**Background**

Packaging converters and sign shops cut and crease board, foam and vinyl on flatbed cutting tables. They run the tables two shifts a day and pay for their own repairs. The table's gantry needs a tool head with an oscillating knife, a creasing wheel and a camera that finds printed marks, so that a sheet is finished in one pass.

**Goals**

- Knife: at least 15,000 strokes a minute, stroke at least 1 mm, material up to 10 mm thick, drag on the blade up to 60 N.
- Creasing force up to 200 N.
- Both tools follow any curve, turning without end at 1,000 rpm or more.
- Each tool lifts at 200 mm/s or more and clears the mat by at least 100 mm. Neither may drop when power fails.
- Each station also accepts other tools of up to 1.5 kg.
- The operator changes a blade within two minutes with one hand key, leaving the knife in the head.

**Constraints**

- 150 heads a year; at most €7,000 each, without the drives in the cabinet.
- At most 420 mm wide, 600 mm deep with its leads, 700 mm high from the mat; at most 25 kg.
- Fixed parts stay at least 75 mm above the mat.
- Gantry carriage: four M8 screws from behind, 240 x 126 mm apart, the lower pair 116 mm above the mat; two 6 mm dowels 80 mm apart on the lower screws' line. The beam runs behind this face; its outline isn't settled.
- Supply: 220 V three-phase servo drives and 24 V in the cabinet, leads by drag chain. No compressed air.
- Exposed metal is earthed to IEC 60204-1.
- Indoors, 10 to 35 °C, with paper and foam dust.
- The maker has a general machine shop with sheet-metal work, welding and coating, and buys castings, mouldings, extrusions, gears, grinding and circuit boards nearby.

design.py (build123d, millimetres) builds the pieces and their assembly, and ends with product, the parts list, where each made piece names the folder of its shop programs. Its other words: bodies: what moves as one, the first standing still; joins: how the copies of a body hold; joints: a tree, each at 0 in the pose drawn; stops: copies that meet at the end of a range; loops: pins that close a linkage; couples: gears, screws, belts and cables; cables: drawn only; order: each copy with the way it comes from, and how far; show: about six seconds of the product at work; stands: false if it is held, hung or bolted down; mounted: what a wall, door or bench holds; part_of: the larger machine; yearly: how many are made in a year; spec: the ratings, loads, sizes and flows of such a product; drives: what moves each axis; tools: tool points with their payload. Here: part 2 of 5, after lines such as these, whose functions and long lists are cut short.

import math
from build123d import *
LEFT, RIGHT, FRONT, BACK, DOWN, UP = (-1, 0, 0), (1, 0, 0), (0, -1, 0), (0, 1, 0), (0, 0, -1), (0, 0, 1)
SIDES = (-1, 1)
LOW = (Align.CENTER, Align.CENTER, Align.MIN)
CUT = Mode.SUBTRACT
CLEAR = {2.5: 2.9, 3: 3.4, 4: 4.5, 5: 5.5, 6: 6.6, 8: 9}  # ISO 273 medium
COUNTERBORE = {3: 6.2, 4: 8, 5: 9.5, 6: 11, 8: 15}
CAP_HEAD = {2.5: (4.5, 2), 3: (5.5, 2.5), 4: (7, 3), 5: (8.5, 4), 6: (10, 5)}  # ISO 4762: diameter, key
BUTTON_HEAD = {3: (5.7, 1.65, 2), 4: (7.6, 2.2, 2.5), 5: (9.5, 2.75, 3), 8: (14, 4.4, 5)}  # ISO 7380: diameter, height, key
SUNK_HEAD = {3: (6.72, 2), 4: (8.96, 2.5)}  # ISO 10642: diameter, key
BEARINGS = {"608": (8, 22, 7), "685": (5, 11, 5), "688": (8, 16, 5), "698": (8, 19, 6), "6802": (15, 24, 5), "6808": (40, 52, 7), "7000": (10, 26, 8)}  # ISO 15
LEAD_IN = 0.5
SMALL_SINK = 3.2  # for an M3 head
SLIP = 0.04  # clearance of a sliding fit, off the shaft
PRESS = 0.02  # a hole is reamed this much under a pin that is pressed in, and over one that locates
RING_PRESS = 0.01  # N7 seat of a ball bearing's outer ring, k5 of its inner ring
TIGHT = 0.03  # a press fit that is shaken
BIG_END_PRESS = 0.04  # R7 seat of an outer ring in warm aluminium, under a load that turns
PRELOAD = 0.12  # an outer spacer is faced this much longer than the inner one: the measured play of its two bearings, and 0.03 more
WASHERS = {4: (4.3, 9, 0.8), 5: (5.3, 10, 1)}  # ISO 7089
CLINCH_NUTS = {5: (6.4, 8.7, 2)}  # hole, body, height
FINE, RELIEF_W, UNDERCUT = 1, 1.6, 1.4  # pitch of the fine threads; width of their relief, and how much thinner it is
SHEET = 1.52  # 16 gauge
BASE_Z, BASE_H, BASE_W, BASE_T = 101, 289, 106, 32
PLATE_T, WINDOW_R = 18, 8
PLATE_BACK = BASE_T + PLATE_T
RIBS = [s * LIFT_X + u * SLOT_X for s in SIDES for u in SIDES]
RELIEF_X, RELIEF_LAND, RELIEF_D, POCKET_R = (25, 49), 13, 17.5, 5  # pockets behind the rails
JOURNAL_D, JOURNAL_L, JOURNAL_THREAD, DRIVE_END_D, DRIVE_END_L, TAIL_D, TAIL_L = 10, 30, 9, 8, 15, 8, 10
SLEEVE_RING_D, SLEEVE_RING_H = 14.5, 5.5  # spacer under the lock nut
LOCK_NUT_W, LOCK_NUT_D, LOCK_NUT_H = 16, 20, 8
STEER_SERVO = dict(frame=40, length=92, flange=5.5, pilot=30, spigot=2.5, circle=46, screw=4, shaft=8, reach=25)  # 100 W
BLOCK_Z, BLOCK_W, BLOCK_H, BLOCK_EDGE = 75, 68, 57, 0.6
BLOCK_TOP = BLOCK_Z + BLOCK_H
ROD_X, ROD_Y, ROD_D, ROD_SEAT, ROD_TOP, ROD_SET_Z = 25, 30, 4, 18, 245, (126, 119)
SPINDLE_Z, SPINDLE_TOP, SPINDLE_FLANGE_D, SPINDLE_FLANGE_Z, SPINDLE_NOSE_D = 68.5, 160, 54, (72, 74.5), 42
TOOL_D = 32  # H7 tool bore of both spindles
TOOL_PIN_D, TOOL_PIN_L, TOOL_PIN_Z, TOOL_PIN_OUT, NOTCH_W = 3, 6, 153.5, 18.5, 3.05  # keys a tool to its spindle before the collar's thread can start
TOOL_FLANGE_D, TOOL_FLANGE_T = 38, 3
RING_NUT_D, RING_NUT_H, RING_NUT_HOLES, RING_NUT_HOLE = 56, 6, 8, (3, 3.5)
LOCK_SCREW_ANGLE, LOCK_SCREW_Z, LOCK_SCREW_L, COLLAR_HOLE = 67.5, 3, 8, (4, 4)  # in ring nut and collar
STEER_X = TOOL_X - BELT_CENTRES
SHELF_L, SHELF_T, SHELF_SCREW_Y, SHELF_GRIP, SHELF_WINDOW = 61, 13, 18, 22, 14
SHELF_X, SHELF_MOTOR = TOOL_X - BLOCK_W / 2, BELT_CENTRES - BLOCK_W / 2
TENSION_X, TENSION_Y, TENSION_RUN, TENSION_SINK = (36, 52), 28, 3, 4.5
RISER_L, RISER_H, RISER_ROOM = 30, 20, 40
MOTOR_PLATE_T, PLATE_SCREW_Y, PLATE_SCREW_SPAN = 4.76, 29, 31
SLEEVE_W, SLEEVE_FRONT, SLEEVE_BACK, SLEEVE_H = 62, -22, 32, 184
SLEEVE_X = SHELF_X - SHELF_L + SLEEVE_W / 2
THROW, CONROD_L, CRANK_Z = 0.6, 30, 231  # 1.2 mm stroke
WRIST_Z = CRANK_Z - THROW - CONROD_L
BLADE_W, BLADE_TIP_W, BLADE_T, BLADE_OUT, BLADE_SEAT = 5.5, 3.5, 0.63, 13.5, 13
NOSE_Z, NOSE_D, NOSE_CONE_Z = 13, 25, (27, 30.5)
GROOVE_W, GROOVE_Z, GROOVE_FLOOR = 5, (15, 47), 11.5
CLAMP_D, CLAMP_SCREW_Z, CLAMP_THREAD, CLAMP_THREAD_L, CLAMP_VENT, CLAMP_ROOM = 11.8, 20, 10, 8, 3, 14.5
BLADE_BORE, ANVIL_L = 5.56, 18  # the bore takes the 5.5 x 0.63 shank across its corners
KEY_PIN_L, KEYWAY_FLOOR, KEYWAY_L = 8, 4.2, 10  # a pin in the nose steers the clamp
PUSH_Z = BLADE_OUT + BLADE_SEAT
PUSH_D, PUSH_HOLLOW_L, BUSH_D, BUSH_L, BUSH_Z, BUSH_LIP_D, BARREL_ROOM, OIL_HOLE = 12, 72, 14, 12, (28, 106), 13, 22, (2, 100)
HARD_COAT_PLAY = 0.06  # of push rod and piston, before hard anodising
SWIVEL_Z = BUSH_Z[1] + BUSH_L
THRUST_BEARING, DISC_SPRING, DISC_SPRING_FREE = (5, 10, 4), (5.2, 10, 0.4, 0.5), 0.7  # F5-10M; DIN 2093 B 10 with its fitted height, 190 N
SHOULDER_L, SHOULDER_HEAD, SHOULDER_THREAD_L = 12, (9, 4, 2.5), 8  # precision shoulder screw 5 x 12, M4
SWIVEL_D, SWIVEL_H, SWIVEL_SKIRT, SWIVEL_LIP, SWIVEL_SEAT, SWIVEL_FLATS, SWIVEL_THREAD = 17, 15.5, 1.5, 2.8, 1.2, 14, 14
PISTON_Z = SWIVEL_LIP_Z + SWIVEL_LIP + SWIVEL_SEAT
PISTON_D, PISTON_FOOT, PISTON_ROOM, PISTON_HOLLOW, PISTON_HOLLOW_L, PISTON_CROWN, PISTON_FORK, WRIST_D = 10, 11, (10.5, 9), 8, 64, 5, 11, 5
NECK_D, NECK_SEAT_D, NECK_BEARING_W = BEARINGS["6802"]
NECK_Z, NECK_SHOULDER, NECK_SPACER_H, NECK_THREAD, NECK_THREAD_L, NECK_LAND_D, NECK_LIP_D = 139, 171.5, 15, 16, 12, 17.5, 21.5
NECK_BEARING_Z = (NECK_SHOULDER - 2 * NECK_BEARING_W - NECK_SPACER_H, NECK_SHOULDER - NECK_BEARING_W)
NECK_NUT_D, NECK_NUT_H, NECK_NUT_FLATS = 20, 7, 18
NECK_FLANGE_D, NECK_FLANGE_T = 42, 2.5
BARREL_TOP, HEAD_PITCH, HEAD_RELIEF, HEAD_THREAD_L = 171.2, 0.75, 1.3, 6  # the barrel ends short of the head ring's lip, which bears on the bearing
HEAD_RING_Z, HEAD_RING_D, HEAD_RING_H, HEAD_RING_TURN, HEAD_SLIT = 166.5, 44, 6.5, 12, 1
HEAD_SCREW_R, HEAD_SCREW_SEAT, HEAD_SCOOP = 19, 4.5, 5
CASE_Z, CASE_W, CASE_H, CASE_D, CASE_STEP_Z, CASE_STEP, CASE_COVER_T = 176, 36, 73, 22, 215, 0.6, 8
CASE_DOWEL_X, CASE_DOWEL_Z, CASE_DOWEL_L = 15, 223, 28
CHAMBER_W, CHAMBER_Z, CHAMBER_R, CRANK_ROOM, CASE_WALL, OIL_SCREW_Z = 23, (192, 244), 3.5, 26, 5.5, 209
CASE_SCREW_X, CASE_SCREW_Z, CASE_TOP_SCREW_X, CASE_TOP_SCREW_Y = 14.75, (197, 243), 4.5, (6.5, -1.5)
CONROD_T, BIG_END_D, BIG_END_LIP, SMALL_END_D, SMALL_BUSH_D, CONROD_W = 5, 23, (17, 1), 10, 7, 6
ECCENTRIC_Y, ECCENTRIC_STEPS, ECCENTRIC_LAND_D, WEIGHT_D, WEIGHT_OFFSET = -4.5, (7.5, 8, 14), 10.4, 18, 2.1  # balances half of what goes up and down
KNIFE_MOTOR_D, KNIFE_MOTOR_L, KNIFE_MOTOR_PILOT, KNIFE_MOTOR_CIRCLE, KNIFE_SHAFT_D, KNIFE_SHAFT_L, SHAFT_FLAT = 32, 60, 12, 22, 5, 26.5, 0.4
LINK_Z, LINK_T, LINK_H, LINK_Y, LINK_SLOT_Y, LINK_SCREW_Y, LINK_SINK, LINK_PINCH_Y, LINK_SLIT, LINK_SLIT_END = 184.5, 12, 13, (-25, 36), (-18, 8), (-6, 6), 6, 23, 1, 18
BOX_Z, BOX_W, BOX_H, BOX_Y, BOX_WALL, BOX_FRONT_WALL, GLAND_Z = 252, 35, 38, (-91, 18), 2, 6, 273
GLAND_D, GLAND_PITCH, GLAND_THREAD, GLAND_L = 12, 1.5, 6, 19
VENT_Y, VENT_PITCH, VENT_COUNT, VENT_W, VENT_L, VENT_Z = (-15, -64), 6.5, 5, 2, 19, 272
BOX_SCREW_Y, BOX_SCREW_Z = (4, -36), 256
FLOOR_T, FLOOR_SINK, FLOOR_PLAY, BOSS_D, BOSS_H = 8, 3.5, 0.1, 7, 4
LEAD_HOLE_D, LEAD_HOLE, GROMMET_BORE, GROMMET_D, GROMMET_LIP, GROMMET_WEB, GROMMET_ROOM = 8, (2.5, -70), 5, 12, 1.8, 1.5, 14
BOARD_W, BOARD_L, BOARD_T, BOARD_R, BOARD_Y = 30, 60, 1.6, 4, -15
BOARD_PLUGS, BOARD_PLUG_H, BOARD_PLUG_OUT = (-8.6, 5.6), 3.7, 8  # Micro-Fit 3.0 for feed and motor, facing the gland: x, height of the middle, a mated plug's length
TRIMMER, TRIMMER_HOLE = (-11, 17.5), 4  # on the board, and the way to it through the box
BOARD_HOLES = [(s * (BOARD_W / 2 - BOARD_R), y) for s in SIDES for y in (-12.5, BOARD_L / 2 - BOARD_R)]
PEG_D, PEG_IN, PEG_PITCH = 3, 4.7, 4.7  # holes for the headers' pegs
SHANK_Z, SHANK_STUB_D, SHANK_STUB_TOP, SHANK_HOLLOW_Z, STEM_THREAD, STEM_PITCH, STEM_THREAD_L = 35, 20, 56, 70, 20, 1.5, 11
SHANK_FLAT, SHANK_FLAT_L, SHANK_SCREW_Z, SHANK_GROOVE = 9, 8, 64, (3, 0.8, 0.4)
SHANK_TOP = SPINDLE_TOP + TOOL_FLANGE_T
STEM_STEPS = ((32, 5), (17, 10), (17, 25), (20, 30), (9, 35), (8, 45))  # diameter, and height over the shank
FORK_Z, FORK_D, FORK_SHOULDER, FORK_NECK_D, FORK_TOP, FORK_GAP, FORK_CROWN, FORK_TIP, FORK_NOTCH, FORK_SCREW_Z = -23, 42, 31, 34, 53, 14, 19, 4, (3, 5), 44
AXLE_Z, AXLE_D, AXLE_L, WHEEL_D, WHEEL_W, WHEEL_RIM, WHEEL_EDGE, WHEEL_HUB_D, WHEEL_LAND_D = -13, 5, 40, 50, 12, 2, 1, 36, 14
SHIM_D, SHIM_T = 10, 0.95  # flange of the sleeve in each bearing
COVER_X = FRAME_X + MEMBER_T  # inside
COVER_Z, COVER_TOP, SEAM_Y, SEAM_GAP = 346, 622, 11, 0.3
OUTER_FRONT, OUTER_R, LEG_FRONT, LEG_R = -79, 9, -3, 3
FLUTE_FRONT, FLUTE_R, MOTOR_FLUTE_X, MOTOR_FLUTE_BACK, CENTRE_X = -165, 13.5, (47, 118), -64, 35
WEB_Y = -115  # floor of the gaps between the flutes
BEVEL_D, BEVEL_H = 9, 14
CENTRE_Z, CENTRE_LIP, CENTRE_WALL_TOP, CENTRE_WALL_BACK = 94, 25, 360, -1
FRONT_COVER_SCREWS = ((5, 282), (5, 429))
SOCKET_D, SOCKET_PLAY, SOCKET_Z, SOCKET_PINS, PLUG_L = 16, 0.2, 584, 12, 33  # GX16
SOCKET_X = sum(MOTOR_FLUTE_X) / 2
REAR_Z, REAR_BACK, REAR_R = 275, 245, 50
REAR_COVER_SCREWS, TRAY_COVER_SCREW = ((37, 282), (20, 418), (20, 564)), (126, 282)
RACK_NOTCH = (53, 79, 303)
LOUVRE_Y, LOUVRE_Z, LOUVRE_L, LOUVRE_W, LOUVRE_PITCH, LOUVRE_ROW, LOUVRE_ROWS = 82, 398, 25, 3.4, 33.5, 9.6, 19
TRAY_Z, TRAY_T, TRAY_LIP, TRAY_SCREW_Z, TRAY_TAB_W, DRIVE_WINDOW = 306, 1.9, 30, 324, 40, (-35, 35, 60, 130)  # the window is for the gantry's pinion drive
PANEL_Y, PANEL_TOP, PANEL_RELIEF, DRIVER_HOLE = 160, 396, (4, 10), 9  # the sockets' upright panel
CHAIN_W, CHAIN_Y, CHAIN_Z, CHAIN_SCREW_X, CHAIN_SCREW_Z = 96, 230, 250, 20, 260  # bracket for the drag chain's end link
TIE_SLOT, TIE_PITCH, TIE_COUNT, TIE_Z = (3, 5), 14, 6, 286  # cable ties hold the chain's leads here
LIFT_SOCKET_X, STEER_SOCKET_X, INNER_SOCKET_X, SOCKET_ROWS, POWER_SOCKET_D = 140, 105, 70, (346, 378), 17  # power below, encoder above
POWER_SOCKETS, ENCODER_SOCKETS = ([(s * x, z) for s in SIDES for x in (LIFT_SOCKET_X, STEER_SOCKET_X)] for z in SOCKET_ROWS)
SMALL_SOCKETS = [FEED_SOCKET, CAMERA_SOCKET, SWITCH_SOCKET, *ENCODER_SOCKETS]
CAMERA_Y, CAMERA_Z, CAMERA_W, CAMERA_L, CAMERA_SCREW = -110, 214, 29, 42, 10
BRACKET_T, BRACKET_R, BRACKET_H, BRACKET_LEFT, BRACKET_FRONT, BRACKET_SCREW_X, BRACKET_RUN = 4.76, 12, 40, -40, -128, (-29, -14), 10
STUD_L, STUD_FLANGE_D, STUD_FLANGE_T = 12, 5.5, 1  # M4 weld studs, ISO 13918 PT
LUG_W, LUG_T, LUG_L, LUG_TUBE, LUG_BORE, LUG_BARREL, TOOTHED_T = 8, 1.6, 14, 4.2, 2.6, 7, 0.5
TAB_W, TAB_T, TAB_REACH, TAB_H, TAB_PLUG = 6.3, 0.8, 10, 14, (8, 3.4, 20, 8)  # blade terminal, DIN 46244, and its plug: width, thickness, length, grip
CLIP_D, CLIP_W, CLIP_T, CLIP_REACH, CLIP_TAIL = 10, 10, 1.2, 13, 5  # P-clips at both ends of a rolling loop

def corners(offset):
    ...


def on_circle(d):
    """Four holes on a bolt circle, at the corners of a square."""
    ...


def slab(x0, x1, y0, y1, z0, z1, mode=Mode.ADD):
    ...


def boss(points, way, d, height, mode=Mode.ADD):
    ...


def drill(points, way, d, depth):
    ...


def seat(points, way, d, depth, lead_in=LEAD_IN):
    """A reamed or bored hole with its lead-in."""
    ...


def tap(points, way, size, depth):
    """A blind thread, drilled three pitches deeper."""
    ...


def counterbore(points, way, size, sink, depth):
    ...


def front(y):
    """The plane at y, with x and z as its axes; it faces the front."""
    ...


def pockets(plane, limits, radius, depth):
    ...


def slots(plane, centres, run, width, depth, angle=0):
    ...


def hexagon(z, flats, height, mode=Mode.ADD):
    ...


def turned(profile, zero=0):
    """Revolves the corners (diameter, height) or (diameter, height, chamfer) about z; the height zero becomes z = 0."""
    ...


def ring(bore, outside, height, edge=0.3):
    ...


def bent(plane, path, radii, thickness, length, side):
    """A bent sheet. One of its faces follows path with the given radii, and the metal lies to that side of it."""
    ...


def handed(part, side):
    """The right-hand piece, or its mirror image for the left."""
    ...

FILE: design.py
def make_riser():
    """Stands round the small pulley and carries the motor plate. Origin: on the motor's axis, underneath."""
    end = SHELF_L - SHELF_MOTOR
    with BuildPart() as riser:
        slab(end - RISER_L, end, -BLOCK_W / 2, BLOCK_W / 2, 0, RISER_H)
        slots(Plane.XY, [(-RISER_L / 2, 0)], RISER_L, RISER_ROOM, RISER_H)
        tap([(x - SHELF_MOTOR, s * TENSION_Y, 0) for x in TENSION_X for s in SIDES], UP, 4, 9)
        tap([(STEER_X - SLEEVE_X + PLATE_SCREW_SPAN / 2, s * PLATE_SCREW_Y, RISER_H) for s in SIDES], DOWN, 4, 11)
    return riser.part


def make_motor_plate():
    """Origin: on the motor's axis, underneath."""
    middle = STEER_X - SLEEVE_X
    with BuildPart() as plate:
        with BuildSketch():
            with Locations((middle, 0)):
                RectangleRounded(SLEEVE_W, BLOCK_W, 2)
            Circle(STEER_SERVO["pilot"] / 2 + 0.15, mode=CUT)
        extrude(amount=MOTOR_PLATE_T)
        drill([(middle + PLATE_SCREW_SPAN / 2, s * PLATE_SCREW_Y, 0) for s in SIDES], UP, CLEAR[4], MOTOR_PLATE_T)
        drill([(middle - PLATE_SCREW_SPAN / 2, s * PLATE_SCREW_Y, 0) for s in SIDES], UP, 4, MOTOR_PLATE_T)
        drill([(x, y, 0) for x, y in on_circle(STEER_SERVO["circle"])], UP, 4, MOTOR_PLATE_T)
    return plate.part


def make_motor_sleeve():
    """Open at the back and top for the leads; it stands on a foot turned out at the front."""
    w, r = SLEEVE_W / 2, 2 * SHEET
    foot = w - r - SHEET
    with BuildPart() as sleeve:
        bent(Plane.XY, [(-w, SLEEVE_BACK), (-w, SLEEVE_FRONT), (w, SLEEVE_FRONT), (w, SLEEVE_BACK)], [r, r], SHEET, SLEEVE_H, Side.LEFT)
        slab(-w, w, SLEEVE_FRONT, SLEEVE_FRONT + r + SHEET, 0, r + SHEET, CUT)
        bent(Plane.YZ.offset(-foot), [(-BLOCK_W / 2, 0), (SLEEVE_FRONT + SHEET, 0), (SLEEVE_FRONT + SHEET, r + SHEET)], [r], SHEET, 2 * foot, Side.LEFT)
        drill([(s * PLATE_SCREW_SPAN / 2, -PLATE_SCREW_Y, 0) for s in SIDES], UP, CLEAR[4], SHEET)
    return sleeve.part


# ---------------------------------------------------------------- oscillating knife


def make_knife_barrel():
    """Turns with the spindle. Each guide bush is pressed to a shoulder; a key reaches the blade's screw through the hole in the groove. The thread is M32 x 0.75."""
    d, flange_top, run_out, floor = TOOL_D - SLIP, SPINDLE_TOP + TOOL_FLANGE_T, BARREL_TOP - HEAD_THREAD_L, NECK_BEARING_Z[0] - PRELOAD / 2
    (lower, upper), core = BUSH_Z, TOOL_D - UNDERCUT
    with BuildPart() as barrel:
        turned([(CLAMP_ROOM, NOSE_Z, LEAD_IN), (NOSE_D, NOSE_Z, 1), (NOSE_D, NOSE_CONE_Z[0]), (d, NOSE_CONE_Z[1]), (d, SPINDLE_TOP), (TOOL_FLANGE_D, SPINDLE_TOP, 0.3),
                (TOOL_FLANGE_D, flange_top, 0.3), (d, flange_top), (d, run_out - HEAD_RELIEF), (core, run_out - HEAD_RELIEF), (core, run_out), (TOOL_D, run_out),
                (TOOL_D, BARREL_TOP, LEAD_IN), (NECK_SEAT_D, BARREL_TOP, LEAD_IN), (NECK_SEAT_D, floor), (BARREL_ROOM, floor), (BARREL_ROOM, SWIVEL_Z),
                (BUSH_D, SWIVEL_Z, LEAD_IN), (BUSH_D, upper), (BUSH_LIP_D, upper), (BUSH_LIP_D, lower + BUSH_L), (BUSH_D, lower + BUSH_L), (BUSH_D, lower), (CLAMP_ROOM, lower - 1)], NOSE_Z)
        slots(front(-GROOVE_FLOOR), [(0, sum(GROOVE_Z) / 2 - NOSE_Z)], GROOVE_Z[1] - GROOVE_Z[0] - GROOVE_W, GROOVE_W, TOOL_D, 90)
        drill([(0, 0, CLAMP_SCREW_Z - NOSE_Z)], FRONT, CLEAR[4], TOOL_D)
        drill([(0, 0, CLAMP_SCREW_Z - NOSE_Z)], BACK, TOOL_PIN_D - PRESS, TOOL_D)  # its pin is punched out through the hole opposite
        drill([(0, 0, OIL_HOLE[1] - NOSE_Z)], BACK, OIL_HOLE[0], TOOL_D)
        drill([(0, 0, TOOL_PIN_Z - NOSE_Z)], FRONT, TOOL_PIN_D - PRESS, TOOL_D)
    return barrel.part


def make_head_ring():
    """A cap nut, M32 x 0.75, whose lip clamps the neck bearings' outer rings; a screw across its slit locks it. It keeps the collar captive."""
    top, lip = HEAD_RING_Z + HEAD_RING_H, NECK_SHOULDER + PRELOAD / 2
    with BuildPart() as head:
        turned([(TOOL_D, HEAD_RING_Z, 0.3), (HEAD_RING_D, HEAD_RING_Z, 0.3), (HEAD_RING_D, top, LEAD_IN), (NECK_LIP_D, top), (NECK_LIP_D, lip),
                (TOOL_D + 0.4, lip), (TOOL_D + 0.4, lip - HEAD_RELIEF), (TOOL_D, lip - HEAD_RELIEF)], HEAD_RING_Z)
        slab(-HEAD_SLIT / 2, HEAD_SLIT / 2, -HEAD_RING_D, 0, 0, HEAD_RING_H, CUT)
        screw = (-HEAD_SCREW_R, HEAD_RING_H / 2)
        drill([(-HEAD_SCREW_SEAT, *screw)], LEFT, HEAD_SCOOP, HEAD_RING_D)
        drill([(0, *screw)], LEFT, CLEAR[2.5], HEAD_RING_D)
        drill([(0, *screw)], RIGHT, 2.5, HEAD_RING_D)
        drill([(0, HEAD_RING_D / 2, HEAD_RING_H / 2)], FRONT, *RING_NUT_HOLE)
    return head.part


def make_neck():
    """Screws into the crank housing, M16 x 1; the barrel turns on it and the piston slides in it. A nut, M15 x 1, clamps the bearings to its shoulder."""
    d, flange, relief, top = NECK_D + RING_PRESS, CASE_Z - NECK_FLANGE_T, NECK_BEARING_Z[0] + 0.5, CASE_Z + NECK_THREAD_L
    with BuildPart() as neck:
        turned([(PISTON_D, NECK_Z, LEAD_IN), (NECK_D, NECK_Z, LEAD_IN), (NECK_D, relief - RELIEF_W), (NECK_D - UNDERCUT, relief - RELIEF_W), (NECK_D - UNDERCUT, relief), (d, relief),
                (d, NECK_SHOULDER), (NECK_LAND_D, NECK_SHOULDER), (NECK_LAND_D, flange), (NECK_FLANGE_D, flange, 0.3), (NECK_FLANGE_D, CASE_Z, 0.3), (NECK_THREAD - 1.6, CASE_Z),
                (NECK_THREAD - 1.6, CASE_Z + 2), (NECK_THREAD, CASE_Z + 2), (NECK_THREAD, top, 0.8), (PISTON_D, top, LEAD_IN)], NECK_Z)
        for s in SIDES:
            slab(s * CASE_W / 2, s * NECK_FLANGE_D, -NECK_FLANGE_D, NECK_FLANGE_D, 0, top - NECK_Z, CUT)
    return neck.part


def make_neck_spacer():
    """Between the outer rings; longer than the sleeve, it preloads the bearings."""
    with BuildPart() as spacer:
        ring(NECK_LIP_D, NECK_SEAT_D - 0.1, NECK_SPACER_H + PRELOAD, 0.2)
    return spacer.part


def make_neck_sleeve():
    """Between the inner rings."""
    with BuildPart() as sleeve:
        ring(NECK_D + 0.1, NECK_LAND_D, NECK_SPACER_H, 0.2)
    return sleeve.part


def make_neck_nut():
    """M15 x 1; its land bears on the inner ring only."""
    land = NECK_NUT_H - 1
    with BuildPart() as nut:
        turned([(NECK_D, 0, LEAD_IN), (NECK_NUT_D, 0, LEAD_IN), (NECK_NUT_D, land), (NECK_LAND_D, land), (NECK_LAND_D, NECK_NUT_H), (NECK_D, NECK_NUT_H, 0.2)])
        for s in SIDES:
            slab(s * NECK_NUT_FLATS / 2, s * NECK_NUT_D, -NECK_NUT_D, NECK_NUT_D, 0, NECK_NUT_H / 2, CUT)
    return nut.part


def make_piston():
    """Hollow, forked for the connecting rod; its foot is threaded M14 x 1 for the swivel nut."""
    d, top, (room_d, room) = PISTON_D - HARD_COAT_PLAY, WRIST_Z + PISTON_CROWN - PISTON_Z, PISTON_ROOM
    with BuildPart() as piston:
        turned([(room_d, 0, 0.3), (SWIVEL_THREAD, 0, 0.7), (SWIVEL_THREAD, PISTON_FOOT, 0.7), (d, PISTON_FOOT), (d, top, LEAD_IN), (0, top), (0, PISTON_HOLLOW_L),
                (PISTON_HOLLOW, PISTON_HOLLOW_L), (PISTON_HOLLOW, room), (room_d, room)])
        slab(-PISTON_D, PISTON_D, -CONROD_T / 2 - 0.1, CONROD_T / 2 + 0.1, top - PISTON_FORK, top, CUT)
        drill([(0, -PISTON_D, WRIST_Z - PISTON_Z)], BACK, WRIST_D - PRESS, 2 * PISTON_D)
    return piston.part


def make_swivel_nut():
    """A thrust bearing sits on each side of its lip; it is screwed home against the piston's foot."""
    (bore, outside, _), lip = THRUST_BEARING, SWIVEL_SKIRT + SWIVEL_LIP
    seat_d, face = outside + 0.1, lip + SWIVEL_SEAT
    with BuildPart() as nut:
        turned([(seat_d, 0, 0.3), (SWIVEL_D, 0, LEAD_IN), (SWIVEL_D, SWIVEL_H, 0.3), (SWIVEL_THREAD, SWIVEL_H, 0.3), (SWIVEL_THREAD, face + RELIEF_W), (SWIVEL_THREAD + 0.4, face + RELIEF_W),
                (SWIVEL_THREAD + 0.4, face), (seat_d, face, 0.3), (seat_d, lip), (bore + 1, lip), (bore + 1, SWIVEL_SKIRT), (seat_d, SWIVEL_SKIRT)])
        for s in SIDES:
            slab(s * SWIVEL_FLATS / 2, s * SWIVEL_D, -SWIVEL_D, SWIVEL_D, 0, lip, CUT)
    return nut.part


def make_push_rod():
    """Hollow and hard anodised; tapped M10 x 1 for the blade clamp and M4 for the swivel's shoulder screw."""
    d, length, core, thread_end = PUSH_D - HARD_COAT_PLAY, SWIVEL_Z - PUSH_Z, CLAMP_THREAD - FINE, CLAMP_THREAD_L + 2
    with BuildPart() as rod:
        turned([(CLAMP_THREAD, 0), (d, 0, 0.3), (d, length, LEAD_IN), (0, length), (0, PUSH_HOLLOW_L), (core, PUSH_HOLLOW_L), (core, thread_end), (CLAMP_THREAD, thread_end)])
        tap([(0, 0, length)], DOWN, 4, SHOULDER_THREAD_L + 2)
    return rod.part


def make_blade_clamp():
    """Its bore backs both edges of a 5.5 x 0.63 blade on the steering axis, and a set screw presses the blade to the anvil. The spigot is M10 x 1."""
    top, core = BLADE_SEAT + CLAMP_THREAD_L, CLAMP_THREAD - UNDERCUT
    with BuildPart() as clamp:
        turned([(BLADE_BORE, 0, 0.3), (CLAMP_D, 0, LEAD_IN), (CLAMP_D, BLADE_SEAT), (core, BLADE_SEAT), (core, BLADE_SEAT + RELIEF_W), (CLAMP_THREAD, BLADE_SEAT + RELIEF_W),
                (CLAMP_THREAD, top, 0.7), (CLAMP_VENT, top), (CLAMP_VENT, ANVIL_L), (BLADE_BORE, ANVIL_L)])
        slots(front(KEYWAY_FLOOR), [(0, 0)], 2 * KEYWAY_L, NOTCH_W, -CLAMP_D, 90)  # open below, so that the barrel slides off
        drill([(0, 0, CLAMP_SCREW_Z - BLADE_OUT)], FRONT, 4, CLAMP_D)
    return clamp.part


def make_anvil():
    """Pressed home in the clamp with its flat square to the screw: the flat is the blade's bed, and the step its depth stop."""
    with BuildPart() as anvil:
        turned([(0, 0), (BLADE_BORE + TIGHT, 0, 0.3), (BLADE_BORE + TIGHT, ANVIL_L, LEAD_IN), (0, ANVIL_L)])
        slab(-BLADE_BORE, BLADE_BORE, -BLADE_BORE, BLADE_T / 2, 0, BLADE_SEAT, CUT)
    return anvil.part

def make_crank_housing():
    """Origin: on the tool's axis, underneath."""
    w, d, crank, floor = CASE_W / 2, CASE_D / 2, CRANK_Z - CASE_Z, CASE_WALL - CASE_D / 2
    with BuildPart() as housing:
        slab(-w, w, -d, d, 0, CASE_H)
        slab(-w, w, -d - CASE_STEP, -d, 0, CASE_STEP_Z - CASE_Z)
        pockets(front(d), [(-CHAMBER_W / 2, CHAMBER_W / 2, CHAMBER_Z[0] - CASE_Z, CHAMBER_Z[1] - CASE_Z)], CHAMBER_R, d - floor)
        drill([(0, d, crank)], FRONT, CRANK_ROOM, d - floor)
        seat([(s * CASE_DOWEL_X, d, CASE_DOWEL_Z - CASE_Z) for s in SIDES], FRONT, TOOL_PIN_D - PRESS, CASE_D, 0.3)
        drill([(0, 0, 0)], UP, NECK_THREAD, NECK_THREAD_L + 2)  # M16 x 1
        drill([(0, 0, 0)], UP, NECK_THREAD - FINE, CHAMBER_Z[0] - CASE_Z + 2)
        seat([(0, -d, crank)], BACK, KNIFE_MOTOR_PILOT, CASE_WALL)
        counterbore([(x, floor, crank + z) for x, z in on_circle(KNIFE_MOTOR_CIRCLE)], FRONT, 3, SMALL_SINK, CASE_WALL)
        tap([(s * CASE_SCREW_X, d, z - CASE_Z) for s in SIDES for z in CASE_SCREW_Z], FRONT, 3, 9)
        tap([(-w, y, LINK_Z - CASE_Z) for y in LINK_SCREW_Y], RIGHT, 3, 7)
        roof = CASE_Z + CASE_H - CHAMBER_Z[1]
        drill([(s * CASE_TOP_SCREW_X, y, CASE_H) for s in SIDES for y in CASE_TOP_SCREW_Y], DOWN, 3, roof)
        drill([(0, CASE_TOP_SCREW_Y[0], CASE_H)], DOWN, CLEAR[3], roof)  # for the key of the eccentric's set screw; the box's floor closes it
    return housing.part


def make_crank_cover():
    """Dowelled; it carries the third bearing of the motor's shaft, and oil for small end, piston and swivel goes in at its screw plug. Origin: middle of the inner face's lower edge."""
    _, outside, width = BEARINGS["685"]
    centre = [(0, 0, CRANK_Z - CASE_Z)]
    with BuildPart() as cover:
        slab(-CASE_W / 2, CASE_W / 2, 0, CASE_COVER_T, 0, CASE_H)
        seat(centre, BACK, outside - RING_PRESS, width, 0.3)
        drill(centre, BACK, outside - 2.5, width + 1)
        drill([(s * CASE_SCREW_X, 0, z - CASE_Z) for s in SIDES for z in CASE_SCREW_Z], BACK, CLEAR[3], CASE_COVER_T)
        seat([(s * CASE_DOWEL_X, 0, CASE_DOWEL_Z - CASE_Z) for s in SIDES], BACK, TOOL_PIN_D + PRESS, CASE_COVER_T, 0.3)
        drill([(0, 0, OIL_SCREW_Z - CASE_Z)], BACK, 4, CASE_COVER_T)
    return cover.part


def make_eccentric():
    """The journal is thrown one way and the counterweight the other. z is the motor's axis."""
    journal, land, end = ECCENTRIC_STEPS
    with BuildPart() as eccentric:
        boss([(0, THROW, 0)], UP, BEARINGS["698"][0] + RING_PRESS / 2, journal)
        boss([(0, THROW, journal)], UP, ECCENTRIC_LAND_D, land - journal)
        boss([(0, -WEIGHT_OFFSET, land)], UP, WEIGHT_D, end - land)
        drill([(0, 0, 0)], UP, KNIFE_SHAFT_D, end)
        drill([(0, 0, (land + end) / 2)], FRONT, 3, WEIGHT_D)
    return eccentric.part


def make_connecting_rod():
    """The big end's bearing is pressed against a lip. Origin: the middle of that bearing."""
    (_, outside, width), (lip_d, lip) = BEARINGS["698"], BIG_END_LIP
    with BuildPart() as rod:
        with BuildSketch() as outline:
            Circle(BIG_END_D / 2)
            with Locations((0, CONROD_L)):
                Circle(SMALL_END_D / 2)
            Rectangle(CONROD_W, CONROD_L, align=(Align.CENTER, Align.MIN))
            fillet([v for v in outline.vertices() if abs(abs(v.X) - CONROD_W / 2) < 0.01], POCKET_R)
        extrude(amount=CONROD_T / 2, both=True)
        boss([(0, 0, width / 2)], DOWN, BIG_END_D, width + lip)
        seat([(0, 0, width / 2)], DOWN, outside - BIG_END_PRESS, width, 0.3)
        drill([(0, 0, width / 2)], DOWN, lip_d, width + lip)
        seat([(0, CONROD_L, CONROD_T / 2)], DOWN, SMALL_BUSH_D, CONROD_T, 0.3)
    return rod.part


def make_restraint_rod():
    length = ROD_TOP - BLOCK_TOP + ROD_SEAT
    with BuildPart() as rod:
        turned([(0, 0), (ROD_D, 0, LEAD_IN), (ROD_D, length, LEAD_IN), (0, length)])
    return rod.part


def make_restraint_link():
    """Pinches the rod and keeps the crank housing from turning. Origin: on the face that meets the housing."""
    rod_x, h = CASE_W / 2 - ROD_X, LINK_H / 2
    with BuildPart() as link:
        with BuildSketch(Plane.YZ):
            with Locations((sum(LINK_Y) / 2, 0)):
                RectangleRounded(LINK_Y[1] - LINK_Y[0], LINK_H, 3)
        extrude(amount=-LINK_T)
        middle, run = [(sum(LINK_SLOT_Y) / 2, 0)], LINK_SLOT_Y[1] - LINK_SLOT_Y[0]
        slots(Plane.YZ.offset(-LINK_T), middle, run, COUNTERBORE[3], LINK_SINK)
        slots(Plane.YZ.offset(-LINK_T), middle, run, CLEAR[3], LINK_T)
        drill([(rod_x, ROD_Y, -h)], UP, ROD_D + 0.03, LINK_H)
        slab(rod_x - LINK_SLIT / 2, rod_x + LINK_SLIT / 2, LINK_SLIT_END, LINK_Y[1], -h, h, CUT)
        drill([(rod_x, LINK_PINCH_Y, 0)], LEFT, CLEAR[3], LINK_T)
        drill([(rod_x, LINK_PINCH_Y, 0)], RIGHT, 3, LINK_T)
    return link.part


def make_box_floor():
    """A pad on the crank housing, the floor of the driver box, and four posts for the board. Origin: on the tool's axis."""
    pad, w = BOX_Z - CASE_Z - CASE_H, BOX_W / 2 - BOX_WALL - FLOOR_PLAY
    y0, y1, top = BOX_Y[0] + BOX_FRONT_WALL + FLOOR_PLAY, BOX_Y[1] - BOX_WALL - FLOOR_PLAY, pad + FLOOR_T
    with BuildPart() as floor:
        slab(-CASE_W / 2, CASE_W / 2, -CASE_D / 2, CASE_D / 2 + CASE_COVER_T, 0, pad)
        with BuildSketch(Plane.XY.offset(pad)):
            with Locations((0, (y0 + y1) / 2)):
                RectangleRounded(2 * w, y1 - y0, POCKET_R)
        extrude(amount=FLOOR_T)
        boss([(x, BOARD_Y + y, top) for x, y in BOARD_HOLES], UP, BOSS_D, BOSS_H)
        tap([(x, BOARD_Y + y, top + BOSS_H) for x, y in BOARD_HOLES], DOWN, 3, 5.5)
        counterbore([(s * CASE_TOP_SCREW_X, y, top) for s in SIDES for y in CASE_TOP_SCREW_Y], DOWN, 3, FLOOR_SINK, top)
        drill([(*LEAD_HOLE, top)], DOWN, LEAD_HOLE_D, FLOOR_T)
        drill([(*LEAD_HOLE, top)], DOWN, GROMMET_ROOM, FLOOR_T - GROMMET_WEB)  # leaves a web for the grommet
        for s in SIDES:
            tap([(s * w, y, BOX_SCREW_Z - CASE_Z - CASE_H) for y in BOX_SCREW_Y], (-s, 0, 0), 3, 4.7)
    return floor.part


def make_driver_box():
    """Open below, vented at both sides. Origin: on the tool's axis, at the rim."""
    w = BOX_W / 2
    with BuildPart() as box:
        slab(-w, w, *BOX_Y, 0, BOX_H)
        chamfer(box.edges().filter_by(Axis.Z), BLOCK_EDGE)
        pockets(Plane.XY, [(BOX_WALL - w, w - BOX_WALL, BOX_Y[0] + BOX_FRONT_WALL, BOX_Y[1] - BOX_WALL)], POCKET_R, BOX_H - BOX_WALL)
        vents = [(y + VENT_PITCH * (k - (VENT_COUNT - 1) / 2), VENT_Z - BOX_Z) for y in VENT_Y for k in range(VENT_COUNT)]
        slots(Plane.YZ.offset(-w), vents, VENT_L - VENT_W, VENT_W, BOX_W, 90)
        drill([(-w, y, BOX_SCREW_Z - BOX_Z) for y in BOX_SCREW_Y], RIGHT, CLEAR[3], BOX_W)
        drill([(0, BOX_Y[0], GLAND_Z - BOX_Z)], BACK, GLAND_D, BOX_FRONT_WALL)  # M12 x 1.5 for the gland
        drill([(TRIMMER[0], BOARD_Y + TRIMMER[1], BOX_H)], DOWN, TRIMMER_HOLE, BOX_WALL)
    return box.part


def make_driver_board():
    with BuildPart() as board:
        with BuildSketch() as outline:
            Rectangle(BOARD_W, BOARD_L)
            fillet(outline.vertices().group_by(Axis.Y)[-1], BOARD_R)
            with Locations(*BOARD_HOLES):
                Circle(1.6, mode=CUT)
            with Locations(*[(x, PEG_IN - BOARD_L / 2) for x in (BOARD_PLUGS[0], *(BOARD_PLUGS[1] + s * PEG_PITCH / 2 for s in SIDES))]):
                Circle(PEG_D / 2, mode=CUT)
        extrude(amount=BOARD_T)
    return board.part


# ---------------------------------------------------------------- creasing tool


def make_wheel_shank():
    """Hollow from above, where it is tapped M20 x 1.5 for the stem."""
    d, core, thread_end = TOOL_D - SLIP, STEM_THREAD - STEM_PITCH, SHANK_TOP - STEM_THREAD_L - 2
    with BuildPart() as shank:
        turned([(0, SHANK_Z), (SHANK_STUB_D - SLIP, SHANK_Z, 1), (SHANK_STUB_D - SLIP, SHANK_STUB_TOP), (d, SHANK_STUB_TOP, 1), (d, SPINDLE_TOP), (TOOL_FLANGE_D, SPINDLE_TOP, 0.3),
                (TOOL_FLANGE_D, SHANK_TOP, 0.3), (STEM_THREAD, SHANK_TOP), (STEM_THREAD, thread_end), (core, thread_end), (core, SHANK_HOLLOW_Z), (0, SHANK_HOLLOW_Z)], SHANK_Z)
        drill([(0, 0, TOOL_PIN_Z - SHANK_Z)], FRONT, TOOL_PIN_D - PRESS, TOOL_D)
        middle = FORK_SCREW_Z - SHANK_Z
        slab(SHANK_FLAT, SHANK_STUB_D, -SHANK_STUB_D, SHANK_STUB_D, middle - SHANK_FLAT_L / 2, middle + SHANK_FLAT_L / 2, CUT)
    return shank.part


def make_shank_stem():
    """Closes the shank and is the grip by which the tool is lifted out."""
    (foot_d, foot), (post_d, cone), (_, post), (disc_d, disc), (flats, hex_top), (tip_d, top) = STEM_STEPS
    with BuildPart() as stem:
        turned([(0, -STEM_THREAD_L), (STEM_THREAD, -STEM_THREAD_L, 1), (STEM_THREAD, -3), (STEM_THREAD - 2.3, -3), (STEM_THREAD - 2.3, 0), (foot_d, 0), (foot_d, foot), (post_d, cone),
                (post_d, post), (disc_d, post), (disc_d, disc, LEAD_IN), (tip_d, disc), (tip_d, top, 1), (0, top)])
        hexagon(disc, flats, hex_top - disc)
    return stem.part


def make_shank_collar():
    """Set against the spindle's nose, it takes the creasing force."""
    height, (z, width, depth) = SPINDLE_Z - SHANK_STUB_TOP, SHANK_GROOVE
    with BuildPart() as collar:
        turned([(TOOL_D, 0, LEAD_IN), (FORK_D, 0, LEAD_IN), (FORK_D, z), (FORK_D - 2 * depth, z), (FORK_D - 2 * depth, z + width), (FORK_D, z + width),
                (FORK_D, height, LEAD_IN), (TOOL_D, height, LEAD_IN)])
        drill([(0, 0, SHANK_SCREW_Z - SHANK_STUB_TOP)], BACK, 5, FORK_D)
    return collar.part


def make_wheel_fork():
    with BuildPart() as fork:
        turned([(0, FORK_Z), (FORK_D, FORK_Z, FORK_TIP), (FORK_D, FORK_SHOULDER, 1), (FORK_NECK_D, FORK_SHOULDER), (FORK_NECK_D, FORK_TOP, LEAD_IN),
                (SHANK_STUB_D, FORK_TOP, LEAD_IN), (SHANK_STUB_D, SHANK_Z), (0, SHANK_Z)], FORK_Z)
        pockets(Plane.YZ.offset(-FORK_D), [(-FORK_GAP / 2, FORK_GAP / 2, -FORK_D, FORK_CROWN - FORK_Z)], 1.5, 2 * FORK_D)
        slab(-FORK_NOTCH[0] / 2, FORK_NOTCH[0] / 2, -FORK_D, FORK_D, 0, FORK_NOTCH[1], CUT)
        seat([(0, -FORK_D / 2, AXLE_Z - FORK_Z)], BACK, AXLE_D - PRESS, FORK_D)
        drill([(0, 0, FORK_SCREW_Z - FORK_Z)], RIGHT, 5, FORK_D)
    return fork.part


def make_creasing_wheel():
    """Its rim is blunt, to crease and not to cut."""
    outside, width = BEARINGS["688"][1] - RING_PRESS, BEARINGS["688"][2]
    w, rim = WHEEL_W / 2, WHEEL_RIM / 2
    with BuildPart() as wheel:
        turned([(outside, -w, 0.3), (WHEEL_HUB_D, -w), (WHEEL_D, -rim), (WHEEL_D, rim), (WHEEL_HUB_D, w), (outside, w, 0.3), (outside, w - width),
                (WHEEL_LAND_D, w - width), (WHEEL_LAND_D, width - w), (outside, width - w)])
        fillet([e for e in wheel.edges().filter_by(GeomType.CIRCLE) if e.radius > WHEEL_D / 2 - 0.01], WHEEL_EDGE)
    return wheel.part


def make_wheel_shim():
    """A flanged sleeve that slips into each bearing; the two meet in the middle, so that no force of the axle's press passes through the balls."""
    d, bore, length = BEARINGS["688"][0] - RING_PRESS, AXLE_D + 0.03, WHEEL_W / 2
    with BuildPart() as shim:
        turned([(bore, 0, 0.3), (d, 0, 0.3), (d, length), (SHIM_D, length), (SHIM_D, length + SHIM_T, 0.3), (bore, length + SHIM_T, 0.3)])
    return shim.part


# ---------------------------------------------------------------- covers


def bevel_corner(x, side, face, radius, z, slope):
    """Trims a flute's round corner along a bevel that rises (or falls) from z at its front; the edge stays square to the sheet."""
    centre, way = Vector(x, face + SHEET + radius, 0), math.copysign(1, slope)
    sections = []
    for angle in range(0, 91, 10):
        out = Vector(side * math.sin(math.radians(angle)), -math.cos(math.radians(angle)), 0)
        edge, far = z + slope * radius * (1 - math.cos(math.radians(angle))), z + way * 2 * CENTRE_LIP
        sections.append(Face(Wire.make_polygon([centre + out * r + Vector(0, 0, h) for r, h in ((radius - 1, edge), (radius + SHEET + 1, edge), (radius + SHEET + 1, far), (radius - 1, far))])))
    loft(sections, mode=CUT)


def bevel_top(x0, x1, face, radius, corners_at=SIDES):
    z = COVER_TOP - BEVEL_H - COVER_Z
    slab(x0, x1, face - 1, face + SHEET + 1, z, z + 2 * BEVEL_H, CUT)
    for side in corners_at:
        bevel_corner(x0 if side < 0 else x1, side, face, radius, z, BEVEL_H / BEVEL_D)


def outer_flute(side):
    """Side wall and front of the flute over a lift. Origin: on the head's middle, at the cover's lower edge."""
    x, leg = COVER_X + SHEET, REAR_Z - COVER_Z
    with BuildPart() as flute:
        bent(Plane.XY, [(MOTOR_FLUTE_X[1], OUTER_FRONT), (x, OUTER_FRONT), (x, SEAM_Y)], [OUTER_R + SHEET], SHEET, COVER_TOP - COVER_Z, Side.LEFT)
        with BuildSketch(Plane.YZ.offset(COVER_X)) as strap:
            Polygon((SEAM_Y, leg), (SEAM_Y, 1), (LEG_FRONT - 2 * LEG_R, 1), (LEG_FRONT - 2 * LEG_R, 0), (LEG_FRONT, 0), (LEG_FRONT, leg), align=None)
            fillet([v for v in strap.vertices() if abs(v.X - LEG_FRONT) < 0.01], LEG_R)
        extrude(amount=SHEET, dir=RIGHT)
        bevel_top(MOTOR_FLUTE_X[1], COVER_X - OUTER_R, OUTER_FRONT, OUTER_R, (1,))
        drill([(COVER_X, y, z - COVER_Z) for y, z in FRONT_COVER_SCREWS], RIGHT, CLEAR[5], SHEET)
    return handed(flute.part, side)


def make_left_outer_flute():
    return outer_flute(-1)


def make_right_outer_flute():
    return outer_flute(1)


def motor_flute(side):
    """The steering motor's sleeve rises into it; its inner flange is the floor of the gap beside the centre flute."""
    (x0, x1), r = MOTOR_FLUTE_X, FLUTE_R + SHEET
    with BuildPart() as flute:
        bent(Plane.XY, [(CENTRE_X, WEB_Y), (x0, WEB_Y), (x0, FLUTE_FRONT), (x1, FLUTE_FRONT), (x1, MOTOR_FLUTE_BACK)], [SHEET, r, r], SHEET, COVER_TOP - COVER_Z, Side.LEFT)
        bevel_top(x0 + r, x1 - r, FLUTE_FRONT, FLUTE_R)
        drill([(SOCKET_X, FLUTE_FRONT, SOCKET_Z - COVER_Z)], BACK, SOCKET_D + SOCKET_PLAY, SHEET)
    return handed(flute.part, side)


def make_left_motor_flute():
    return motor_flute(-1)


def make_right_motor_flute():
    return motor_flute(1)


def make_centre_flute():
    """The camera looks down through its open, bevelled foot."""
    r, back, foot = FLUTE_R + SHEET, WEB_Y + SHEET, CENTRE_Z - COVER_Z
    flat, lip, inside = CENTRE_X - r, foot + CENTRE_LIP, FLUTE_FRONT + SHEET
    with BuildPart() as flute:
        bent(Plane.XY.offset(foot), [(-CENTRE_X, back), (-CENTRE_X, FLUTE_FRONT), (CENTRE_X, FLUTE_FRONT), (CENTRE_X, back)], [r, r], SHEET, COVER_TOP - CENTRE_Z, Side.LEFT)
        bevel_top(-flat, flat, FLUTE_FRONT, FLUTE_R)
        slab(-flat, flat, FLUTE_FRONT - 1, inside + 1, foot, lip, CUT)
        for side in SIDES:
            bevel_corner(side * flat, side, FLUTE_FRONT, FLUTE_R, lip, -1)
        with BuildSketch(Plane.YZ):
            Polygon((inside + FLUTE_R, foot), (inside + CENTRE_LIP, foot), (inside + FLUTE_R, lip - FLUTE_R), align=None)
        extrude(amount=2 * CENTRE_X, both=True, mode=CUT)
    return flute.part


def make_centre_wall():
    """Carries a side of the centre flute back to the frame."""
    with BuildPart() as wall:
        slab(-SHEET / 2, SHEET / 2, 0, CENTRE_WALL_BACK - WEB_Y - SHEET, 0, CENTRE_WALL_TOP - CENTRE_Z)  # welded on, too deep to be bent in one with the flute
    return wall.part


def make_cover_roof():
    """Lies inside the flutes' walls, with a tab bent down into each bevel. Origin: on the head's middle, top face."""
    angle, r = math.atan2(BEVEL_H, BEVEL_D), 2 * SHEET
    setback = r * math.tan(angle / 2)
    tab = math.hypot(BEVEL_D, BEVEL_H) - setback
    wide = [(SHEET - CENTRE_X, CENTRE_X - SHEET), *[sorted((s * (MOTOR_FLUTE_X[0] + SHEET), s * (MOTOR_FLUTE_X[1] - SHEET))) for s in SIDES]]
    tabs = [(x0, x1, FLUTE_FRONT + SHEET, FLUTE_R, SIDES, 1.2) for x0, x1 in wide]
    tabs += [(*sorted((s * MOTOR_FLUTE_X[1], s * COVER_X)), OUTER_FRONT + SHEET, OUTER_R, (s,), 0.4) for s in SIDES]
    with BuildPart() as roof:
        slab(-COVER_X, COVER_X, MOTOR_FLUTE_BACK, SEAM_Y, -SHEET, 0)
        slab(SHEET - MOTOR_FLUTE_X[1], MOTOR_FLUTE_X[1] - SHEET, WEB_Y + SHEET, MOTOR_FLUTE_BACK, -SHEET, 0)
        for x0, x1, face, radius, round_at, ease in tabs:
            crease, middle = face + BEVEL_D + setback, (x0 + x1) / 2
            slab(x0, x1, max(face + radius, crease + SHEET), MOTOR_FLUTE_BACK, -SHEET, 0)
            foot = Vector(0, face, -BEVEL_H)
            slope = Vector(0, math.cos(angle), math.sin(angle))
            start = foot + slope * (tab - 1)
            bent(Plane.YZ.offset(x0 + ease), [(start.Y, start.Z), (face + BEVEL_D, 0), (MOTOR_FLUTE_BACK, 0)], [r], SHEET, x1 - x0 - 2 * ease, Side.RIGHT)
            stretched = radius / math.cos(angle)
            with BuildSketch(Plane(foot + Vector(middle, 0, 0), x_dir=RIGHT, z_dir=Vector(RIGHT).cross(slope))):
                Rectangle(x1 - x0 - 2 * ease, tab - 1, align=(Align.CENTER, Align.MIN))
                for s in round_at:  # the flute's round corner, seen on the slope
                    with BuildSketch(mode=CUT):
                        with Locations((s * (x1 - x0 - radius) / 2, stretched / 2)):
                            Rectangle(radius, stretched)
                        with Locations((s * ((x1 - x0) / 2 - radius), stretched)):
                            Ellipse(radius, stretched, mode=CUT)
            extrude(amount=-SHEET)
    return roof.part


def make_rear_side():
    """Vented, and notched for the gantry's rack. Origin: lower edge, at the rails' seat."""
    front_edge, top = SEAM_Y + SEAM_GAP, COVER_TOP - REAR_Z
    with BuildPart() as sheet:
        with BuildSketch(Plane.YZ) as face:
            Polygon((front_edge, 0), (REAR_BACK, 0), (REAR_BACK, top), (front_edge, top), align=None)
            fillet(face.vertices().sort_by_distance((REAR_BACK, top, 0))[0], REAR_R)
        extrude(amount=SHEET)
        notch = RACK_NOTCH[2] - REAR_Z
        pockets(Plane.YZ, [(*RACK_NOTCH[:2], -notch, notch)], 1, SHEET)
        rows = [(row, 2 + row % 2) for row in range(LOUVRE_ROWS)]
        louvres = [(LOUVRE_Y + LOUVRE_PITCH * (k - (n - 1) / 2), LOUVRE_Z - REAR_Z + LOUVRE_ROW * row) for row, n in rows for k in range(n)]
        slots(Plane.YZ, louvres, LOUVRE_L - LOUVRE_W, LOUVRE_W, SHEET)
        drill([(0, y, z - REAR_Z) for y, z in (*REAR_COVER_SCREWS, TRAY_COVER_SCREW)], RIGHT, CLEAR[5], SHEET)
    return sheet.part


def make_rear_wrap():
    """Top and back of the rear cover, welded between its sides."""
    top = COVER_TOP - REAR_Z
    with BuildPart() as wrap:
        bent(Plane.YZ.offset(-COVER_X), [(REAR_BACK, 0), (REAR_BACK, top), (SEAM_Y + SEAM_GAP, top)], [REAR_R], SHEET, 2 * COVER_X, Side.LEFT)
    return wrap.part


def make_connector_tray():
    """The machine's leads plug into its upright panel from behind, and the drag chain's end is bolted to its tongue. Origin: middle of the underside, at the main plate's back."""
    r, (screw_y, screw_z), (gap, set_back) = 2 * TRAY_T, TRAY_COVER_SCREW, PANEL_RELIEF
    w, tab_y, panel, chain = COVER_X - r - 1, screw_y - PLATE_BACK, PANEL_Y - PLATE_BACK, CHAIN_Y - PLATE_BACK
    wing, root = w - CHAIN_W / 2 - gap, panel - set_back
    with BuildPart() as tray:
        bent(Plane.YZ.offset(-w), [(0, TRAY_LIP), (0, 0), (root, 0)], [r], TRAY_T, 2 * w, Side.LEFT)
        bent(Plane.YZ.offset(-CHAIN_W / 2), [(root, TRAY_T), (chain, TRAY_T), (chain, CHAIN_Z - TRAY_Z)], [r], TRAY_T, CHAIN_W, Side.RIGHT)
        for s, x in zip(SIDES, (-w, w - wing)):
            bent(Plane.YZ.offset(x), [(root, 0), (panel, 0), (panel, PANEL_TOP - TRAY_Z)], [r], TRAY_T, wing, Side.LEFT)
            bent(front(tab_y + TRAY_TAB_W / 2), [(s * w, TRAY_T), (s * COVER_X, TRAY_T), (s * COVER_X, REAR_Z - TRAY_Z)], [r], TRAY_T, TRAY_TAB_W, Side.RIGHT if s > 0 else Side.LEFT)
            drill([(s * COVER_X, tab_y, screw_z - TRAY_Z)], (-s, 0, 0), CLINCH_NUTS[5][0], TRAY_T)
        pockets(Plane.XY, [(*DRIVE_WINDOW[:2], *[y - PLATE_BACK for y in DRIVE_WINDOW[2:]])], WINDOW_R, TRAY_T)
        drill([(x, 0, TRAY_SCREW_Z - TRAY_Z) for x in RIBS], BACK, CLEAR[5], TRAY_T)
        for d, places in ((SOCKET_D + SOCKET_PLAY, SMALL_SOCKETS), (POWER_SOCKET_D + SOCKET_PLAY, POWER_SOCKETS), (DRIVER_HOLE, [(x, TRAY_SCREW_Z) for x in RIBS])):
            drill([(x, panel, z - TRAY_Z) for x, z in places], FRONT, d, TRAY_T)
        drill([(s * CHAIN_SCREW_X, chain, CHAIN_SCREW_Z - TRAY_Z) for s in SIDES], FRONT, CLEAR[5], TRAY_T)
        slots(front(chain), [(TIE_PITCH * (k - (TIE_COUNT - 1) / 2), TIE_Z - TRAY_Z) for k in range(TIE_COUNT)], TIE_SLOT[1], TIE_SLOT[0], TRAY_T, 90)
    return tray.part


def make_camera_bracket():
    """Its slots set the camera's height. Origin: on the head's middle, at the main plate's face."""
    x = CAMERA_W / 2 + BRACKET_T
    with BuildPart() as bracket:
        bent(Plane.XY.offset(-BRACKET_H / 2), [(x, BRACKET_FRONT - BASE_T), (x, 0), (BRACKET_LEFT, 0)], [BRACKET_R], BRACKET_T, BRACKET_H, Side.LEFT)
        slots(front(0), [(u, 0) for u in BRACKET_SCREW_X], BRACKET_RUN, CLEAR[5], BRACKET_T, 90)
        drill([(x, CAMERA_Y - BASE_T + y, z) for y, z in corners(CAMERA_SCREW)], LEFT, CLEAR[3], BRACKET_T)
    return bracket.part


# ---------------------------------------------------------------- bought parts


def make_cap_screw(size, length):
    head, key = CAP_HEAD[size]
    with BuildPart() as screw:
        turned([(0, -length), (size, -length, min(0.12 * size, 0.6)), (size, 0), (head, 0), (head, size, 0.1 * size), (0, size)])
        hexagon(0.45 * size, key, size, CUT)
    return screw.part


def make_button_screw(size, length):
    head, height, key = BUTTON_HEAD[size]
    with BuildPart() as screw:
        with BuildSketch(Plane.XZ):
            with BuildLine():
                tip = min(0.12 * size, 0.6)
                Polyline((0.2 * head, height), (0, height), (0, -length), (size / 2 - tip, -length), (size / 2, tip - length), (size / 2, 0), (head / 2, 0), (head / 2, 0.15 * height))
                ThreePointArc((head / 2, 0.15 * height), (0.375 * head, 0.68 * height), (0.2 * head, height))
            make_face()
        revolve(axis=Axis.Z)
        hexagon(0.35 * height, key, height, CUT)
    return screw.part


def make_sunk_screw(size, length):
    head, key = SUNK_HEAD[size]
    with BuildPart() as screw:
        turned([(0, -length), (size, -length, 0.1 * size), (size, (size - head) / 2), (head, 0), (0, 0)])
        hexagon(-0.44 * size, key, size, CUT)
    return screw.part


def make_set_screw(size, length):
    with BuildPart() as screw:
        turned([(0, -length), (size, -length, 0.12 * size), (size, 0), (0, 0)])
        hexagon(-min(0.5 * size, 0.4 * length), size / 2, size, CUT)
    return screw.part


def make_lock_screw():
    """M3 with a brass tip. Origin: the tip's end."""
    with BuildPart() as screw:
        turned([(0, 0), (1.4, 0), (1.4, 0.7), (3, 0.7, 0.3), (3, LOCK_SCREW_L, 0.3), (0, LOCK_SCREW_L)])
        hexagon(LOCK_SCREW_L - 1.8, 1.5, 1.8, CUT)
    return screw.part


def make_hex_nut(size, flats, height, over_insert=None):
    with BuildPart() as nut:
        turned([(size, 0), (flats, 0), (1.16 * flats, 0.06 * flats), (1.16 * flats, height - 0.06 * flats), (flats, height), (size, height)])
        hexagon(0, flats, height, Mode.INTERSECT)
        if over_insert:
            turned([(size, height), (0.94 * flats, height), (0.8 * flats, over_insert), (size, over_insert)])
    return nut.part


def make_lock_nut():
    """The square nut of a ball screw's support, with its own locking screw."""
    with BuildPart() as nut:
        turned([(JOURNAL_D, 0), (SLEEVE_RING_D, 0), (SLEEVE_RING_D, 2), (LOCK_NUT_D, 2), (LOCK_NUT_D, LOCK_NUT_H, LEAD_IN), (JOURNAL_D, LOCK_NUT_H)])
        Box(LOCK_NUT_W, LOCK_NUT_W, LOCK_NUT_H, align=LOW, mode=Mode.INTERSECT)
        drill([(0, -LOCK_NUT_W / 2, LOCK_NUT_H - 3)], BACK, 1.5, 1.5)
    return nut.part


def make_stud():
    with BuildPart() as stud:
        turned([(0, 0), (STUD_FLANGE_D, 0), (STUD_FLANGE_D, STUD_FLANGE_T, 0.25), (3.5, STUD_FLANGE_T), (3.5, 2), (4, 2), (4, STUD_L, 0.4), (0, STUD_L)])
    return stud.part


def make_lug():
    """Origin: under the palm's hole; the wire leaves along x."""
    w, tube = LUG_W / 2, LUG_L - LUG_BARREL
    with BuildPart() as lug:
        Cylinder(w, LUG_T, align=LOW)
        slab(0, w, -w, w, 0, LUG_T)
        for x, width, height, r in ((w, LUG_W, LUG_T, 0.3), (tube, LUG_TUBE, LUG_TUBE, 2)):
            with BuildSketch(Plane.YZ.offset(x)):
                RectangleRounded(width, height, r, align=(Align.CENTER, Align.MIN))
        loft()
        boss([(tube, 0, LUG_TUBE / 2)], RIGHT, LUG_TUBE, LUG_BARREL)
        drill([(LUG_L, 0, LUG_TUBE / 2)], LEFT, LUG_BORE, LUG_BARREL)
        drill([(0, 0, 0)], UP, WASHERS[4][0], LUG_T)
    return lug.part


def make_earth_tab():
    """Origin: under the palm's hole; the blade stands up along z."""
    with BuildPart() as tab:
        Cylinder(LUG_W / 2, TAB_T, align=LOW)
        bent(front(TAB_W / 2), [(0, 0), (TAB_REACH + TAB_T / 2, 0), (TAB_REACH + TAB_T / 2, TAB_H)], [2 * TAB_T], TAB_T, TAB_W, Side.LEFT)
        drill([(0, 0, 0)], UP, WASHERS[4][0], TAB_T)
    return tab.part

def make_earth_plug():
    """Insulated, with a latch. Origin: its mouth."""
    width, thickness, length, grip = TAB_PLUG
    with BuildPart() as plug:
        with BuildSketch():
            RectangleRounded(thickness, width, 1)
        extrude(amount=length / 2)
        boss([(0, 0, length / 2)], UP, LUG_TUBE + 1, length / 2)
        Box(TAB_T, TAB_W, grip, align=LOW, mode=CUT)
    return plug.part


def make_clip():
    """As its screw closes it. Origin: under the screw's hole; the cables run along y."""
    r = CLIP_D / 2 + CLIP_T
    with BuildPart() as clip:
        slab(-CLIP_REACH, CLIP_TAIL, -CLIP_W / 2, CLIP_W / 2, 0, 2 * CLIP_T)
        fillet(clip.edges().filter_by(Axis.Z).group_by(Axis.X)[-1], 0.4 * CLIP_W)
        boss([(-CLIP_REACH, -CLIP_W / 2, r)], BACK, 2 * r, CLIP_W)
        drill([(-CLIP_REACH, -CLIP_W / 2, r)], BACK, CLIP_D, CLIP_W)
        drill([(0, 0, 0)], UP, 4.4, 2 * CLIP_T)
    return clip.part


def make_grommet():
    top = GROMMET_WEB + GROMMET_LIP
    with BuildPart() as grommet:
        turned([(GROMMET_BORE, -GROMMET_LIP, 0.3), (GROMMET_D, -GROMMET_LIP, 0.7), (GROMMET_D, 0), (LEAD_HOLE_D, 0), (LEAD_HOLE_D, GROMMET_WEB), (GROMMET_D, GROMMET_WEB),
                (GROMMET_D, top, 0.7), (GROMMET_BORE, top, 0.3)])
    return grommet.part


def make_pin(d, length):
    with BuildPart() as pin:
        turned([(0, 0), (d, 0, 0.1 * d), (d, length, 0.1 * d), (0, length)])
    return pin.part


def make_ring(bore, outside, height, edge=0.3):
    """A bush, washer, shim or buffer."""
    with BuildPart() as part:
        ring(bore, outside, height, edge)
    return part.part


def make_bearing(name):
    """The inner ring, and the outer ring with its balls and seals."""
    bore, outside, width = BEARINGS[name]
    land, lip = bore + 0.32 * (outside - bore), outside - 0.32 * (outside - bore)
    with BuildPart() as inner:
        turned([(bore, 0, 0.2), (land, 0), (land, width), (bore, width, 0.2)])
    with BuildPart() as outer:
        turned([(land + 0.1, 0.3), (lip, 0.3), (lip, 0), (outside, 0, 0.3), (outside, width, 0.3), (lip, width), (lip, width - 0.3), (land + 0.1, width - 0.3)])
    return inner.part, outer.part


def make_thrust_bearing():
    """The shaft washer, and the housing washer with its balls and cage. Origin: the housing washer's back."""
    (bore, outside, height), washer = THRUST_BEARING, 1.25
    with BuildPart() as shaft:
        turned([(bore, height - washer), (outside - 0.2, height - washer), (outside - 0.2, height, 0.15), (bore, height, 0.15)])
    with BuildPart() as housing:
        turned([(bore + 0.2, 0, 0.15), (outside, 0, 0.15), (outside, washer), (outside - 0.6, washer), (outside - 0.6, height - washer - 0.05), (bore + 0.2, height - washer - 0.05)])
    return shaft.part, housing.part


def make_disc_spring():
    """As it is fitted. Origin: under its inner edge."""
    bore, outside, thickness, height = DISC_SPRING
    with BuildPart() as spring:
        turned([(bore, 0), (outside, height - thickness), (outside, height), (bore, thickness)])
    return spring.part


def make_shoulder_screw():
    """Origin: the shoulder's end; the thread points down."""
    d, (head, height, key) = THRUST_BEARING[0] - RING_PRESS, SHOULDER_HEAD
    with BuildPart() as screw:
        turned([(0, -SHOULDER_THREAD_L), (4, -SHOULDER_THREAD_L, 0.4), (4, -2), (3, -2), (3, 0), (d, 0, 0.15), (d, SHOULDER_L), (head, SHOULDER_L), (head, SHOULDER_L + height, 0.4), (0, SHOULDER_L + height)])
        hexagon(SHOULDER_L + height / 2, key, height, CUT)
    return screw.part
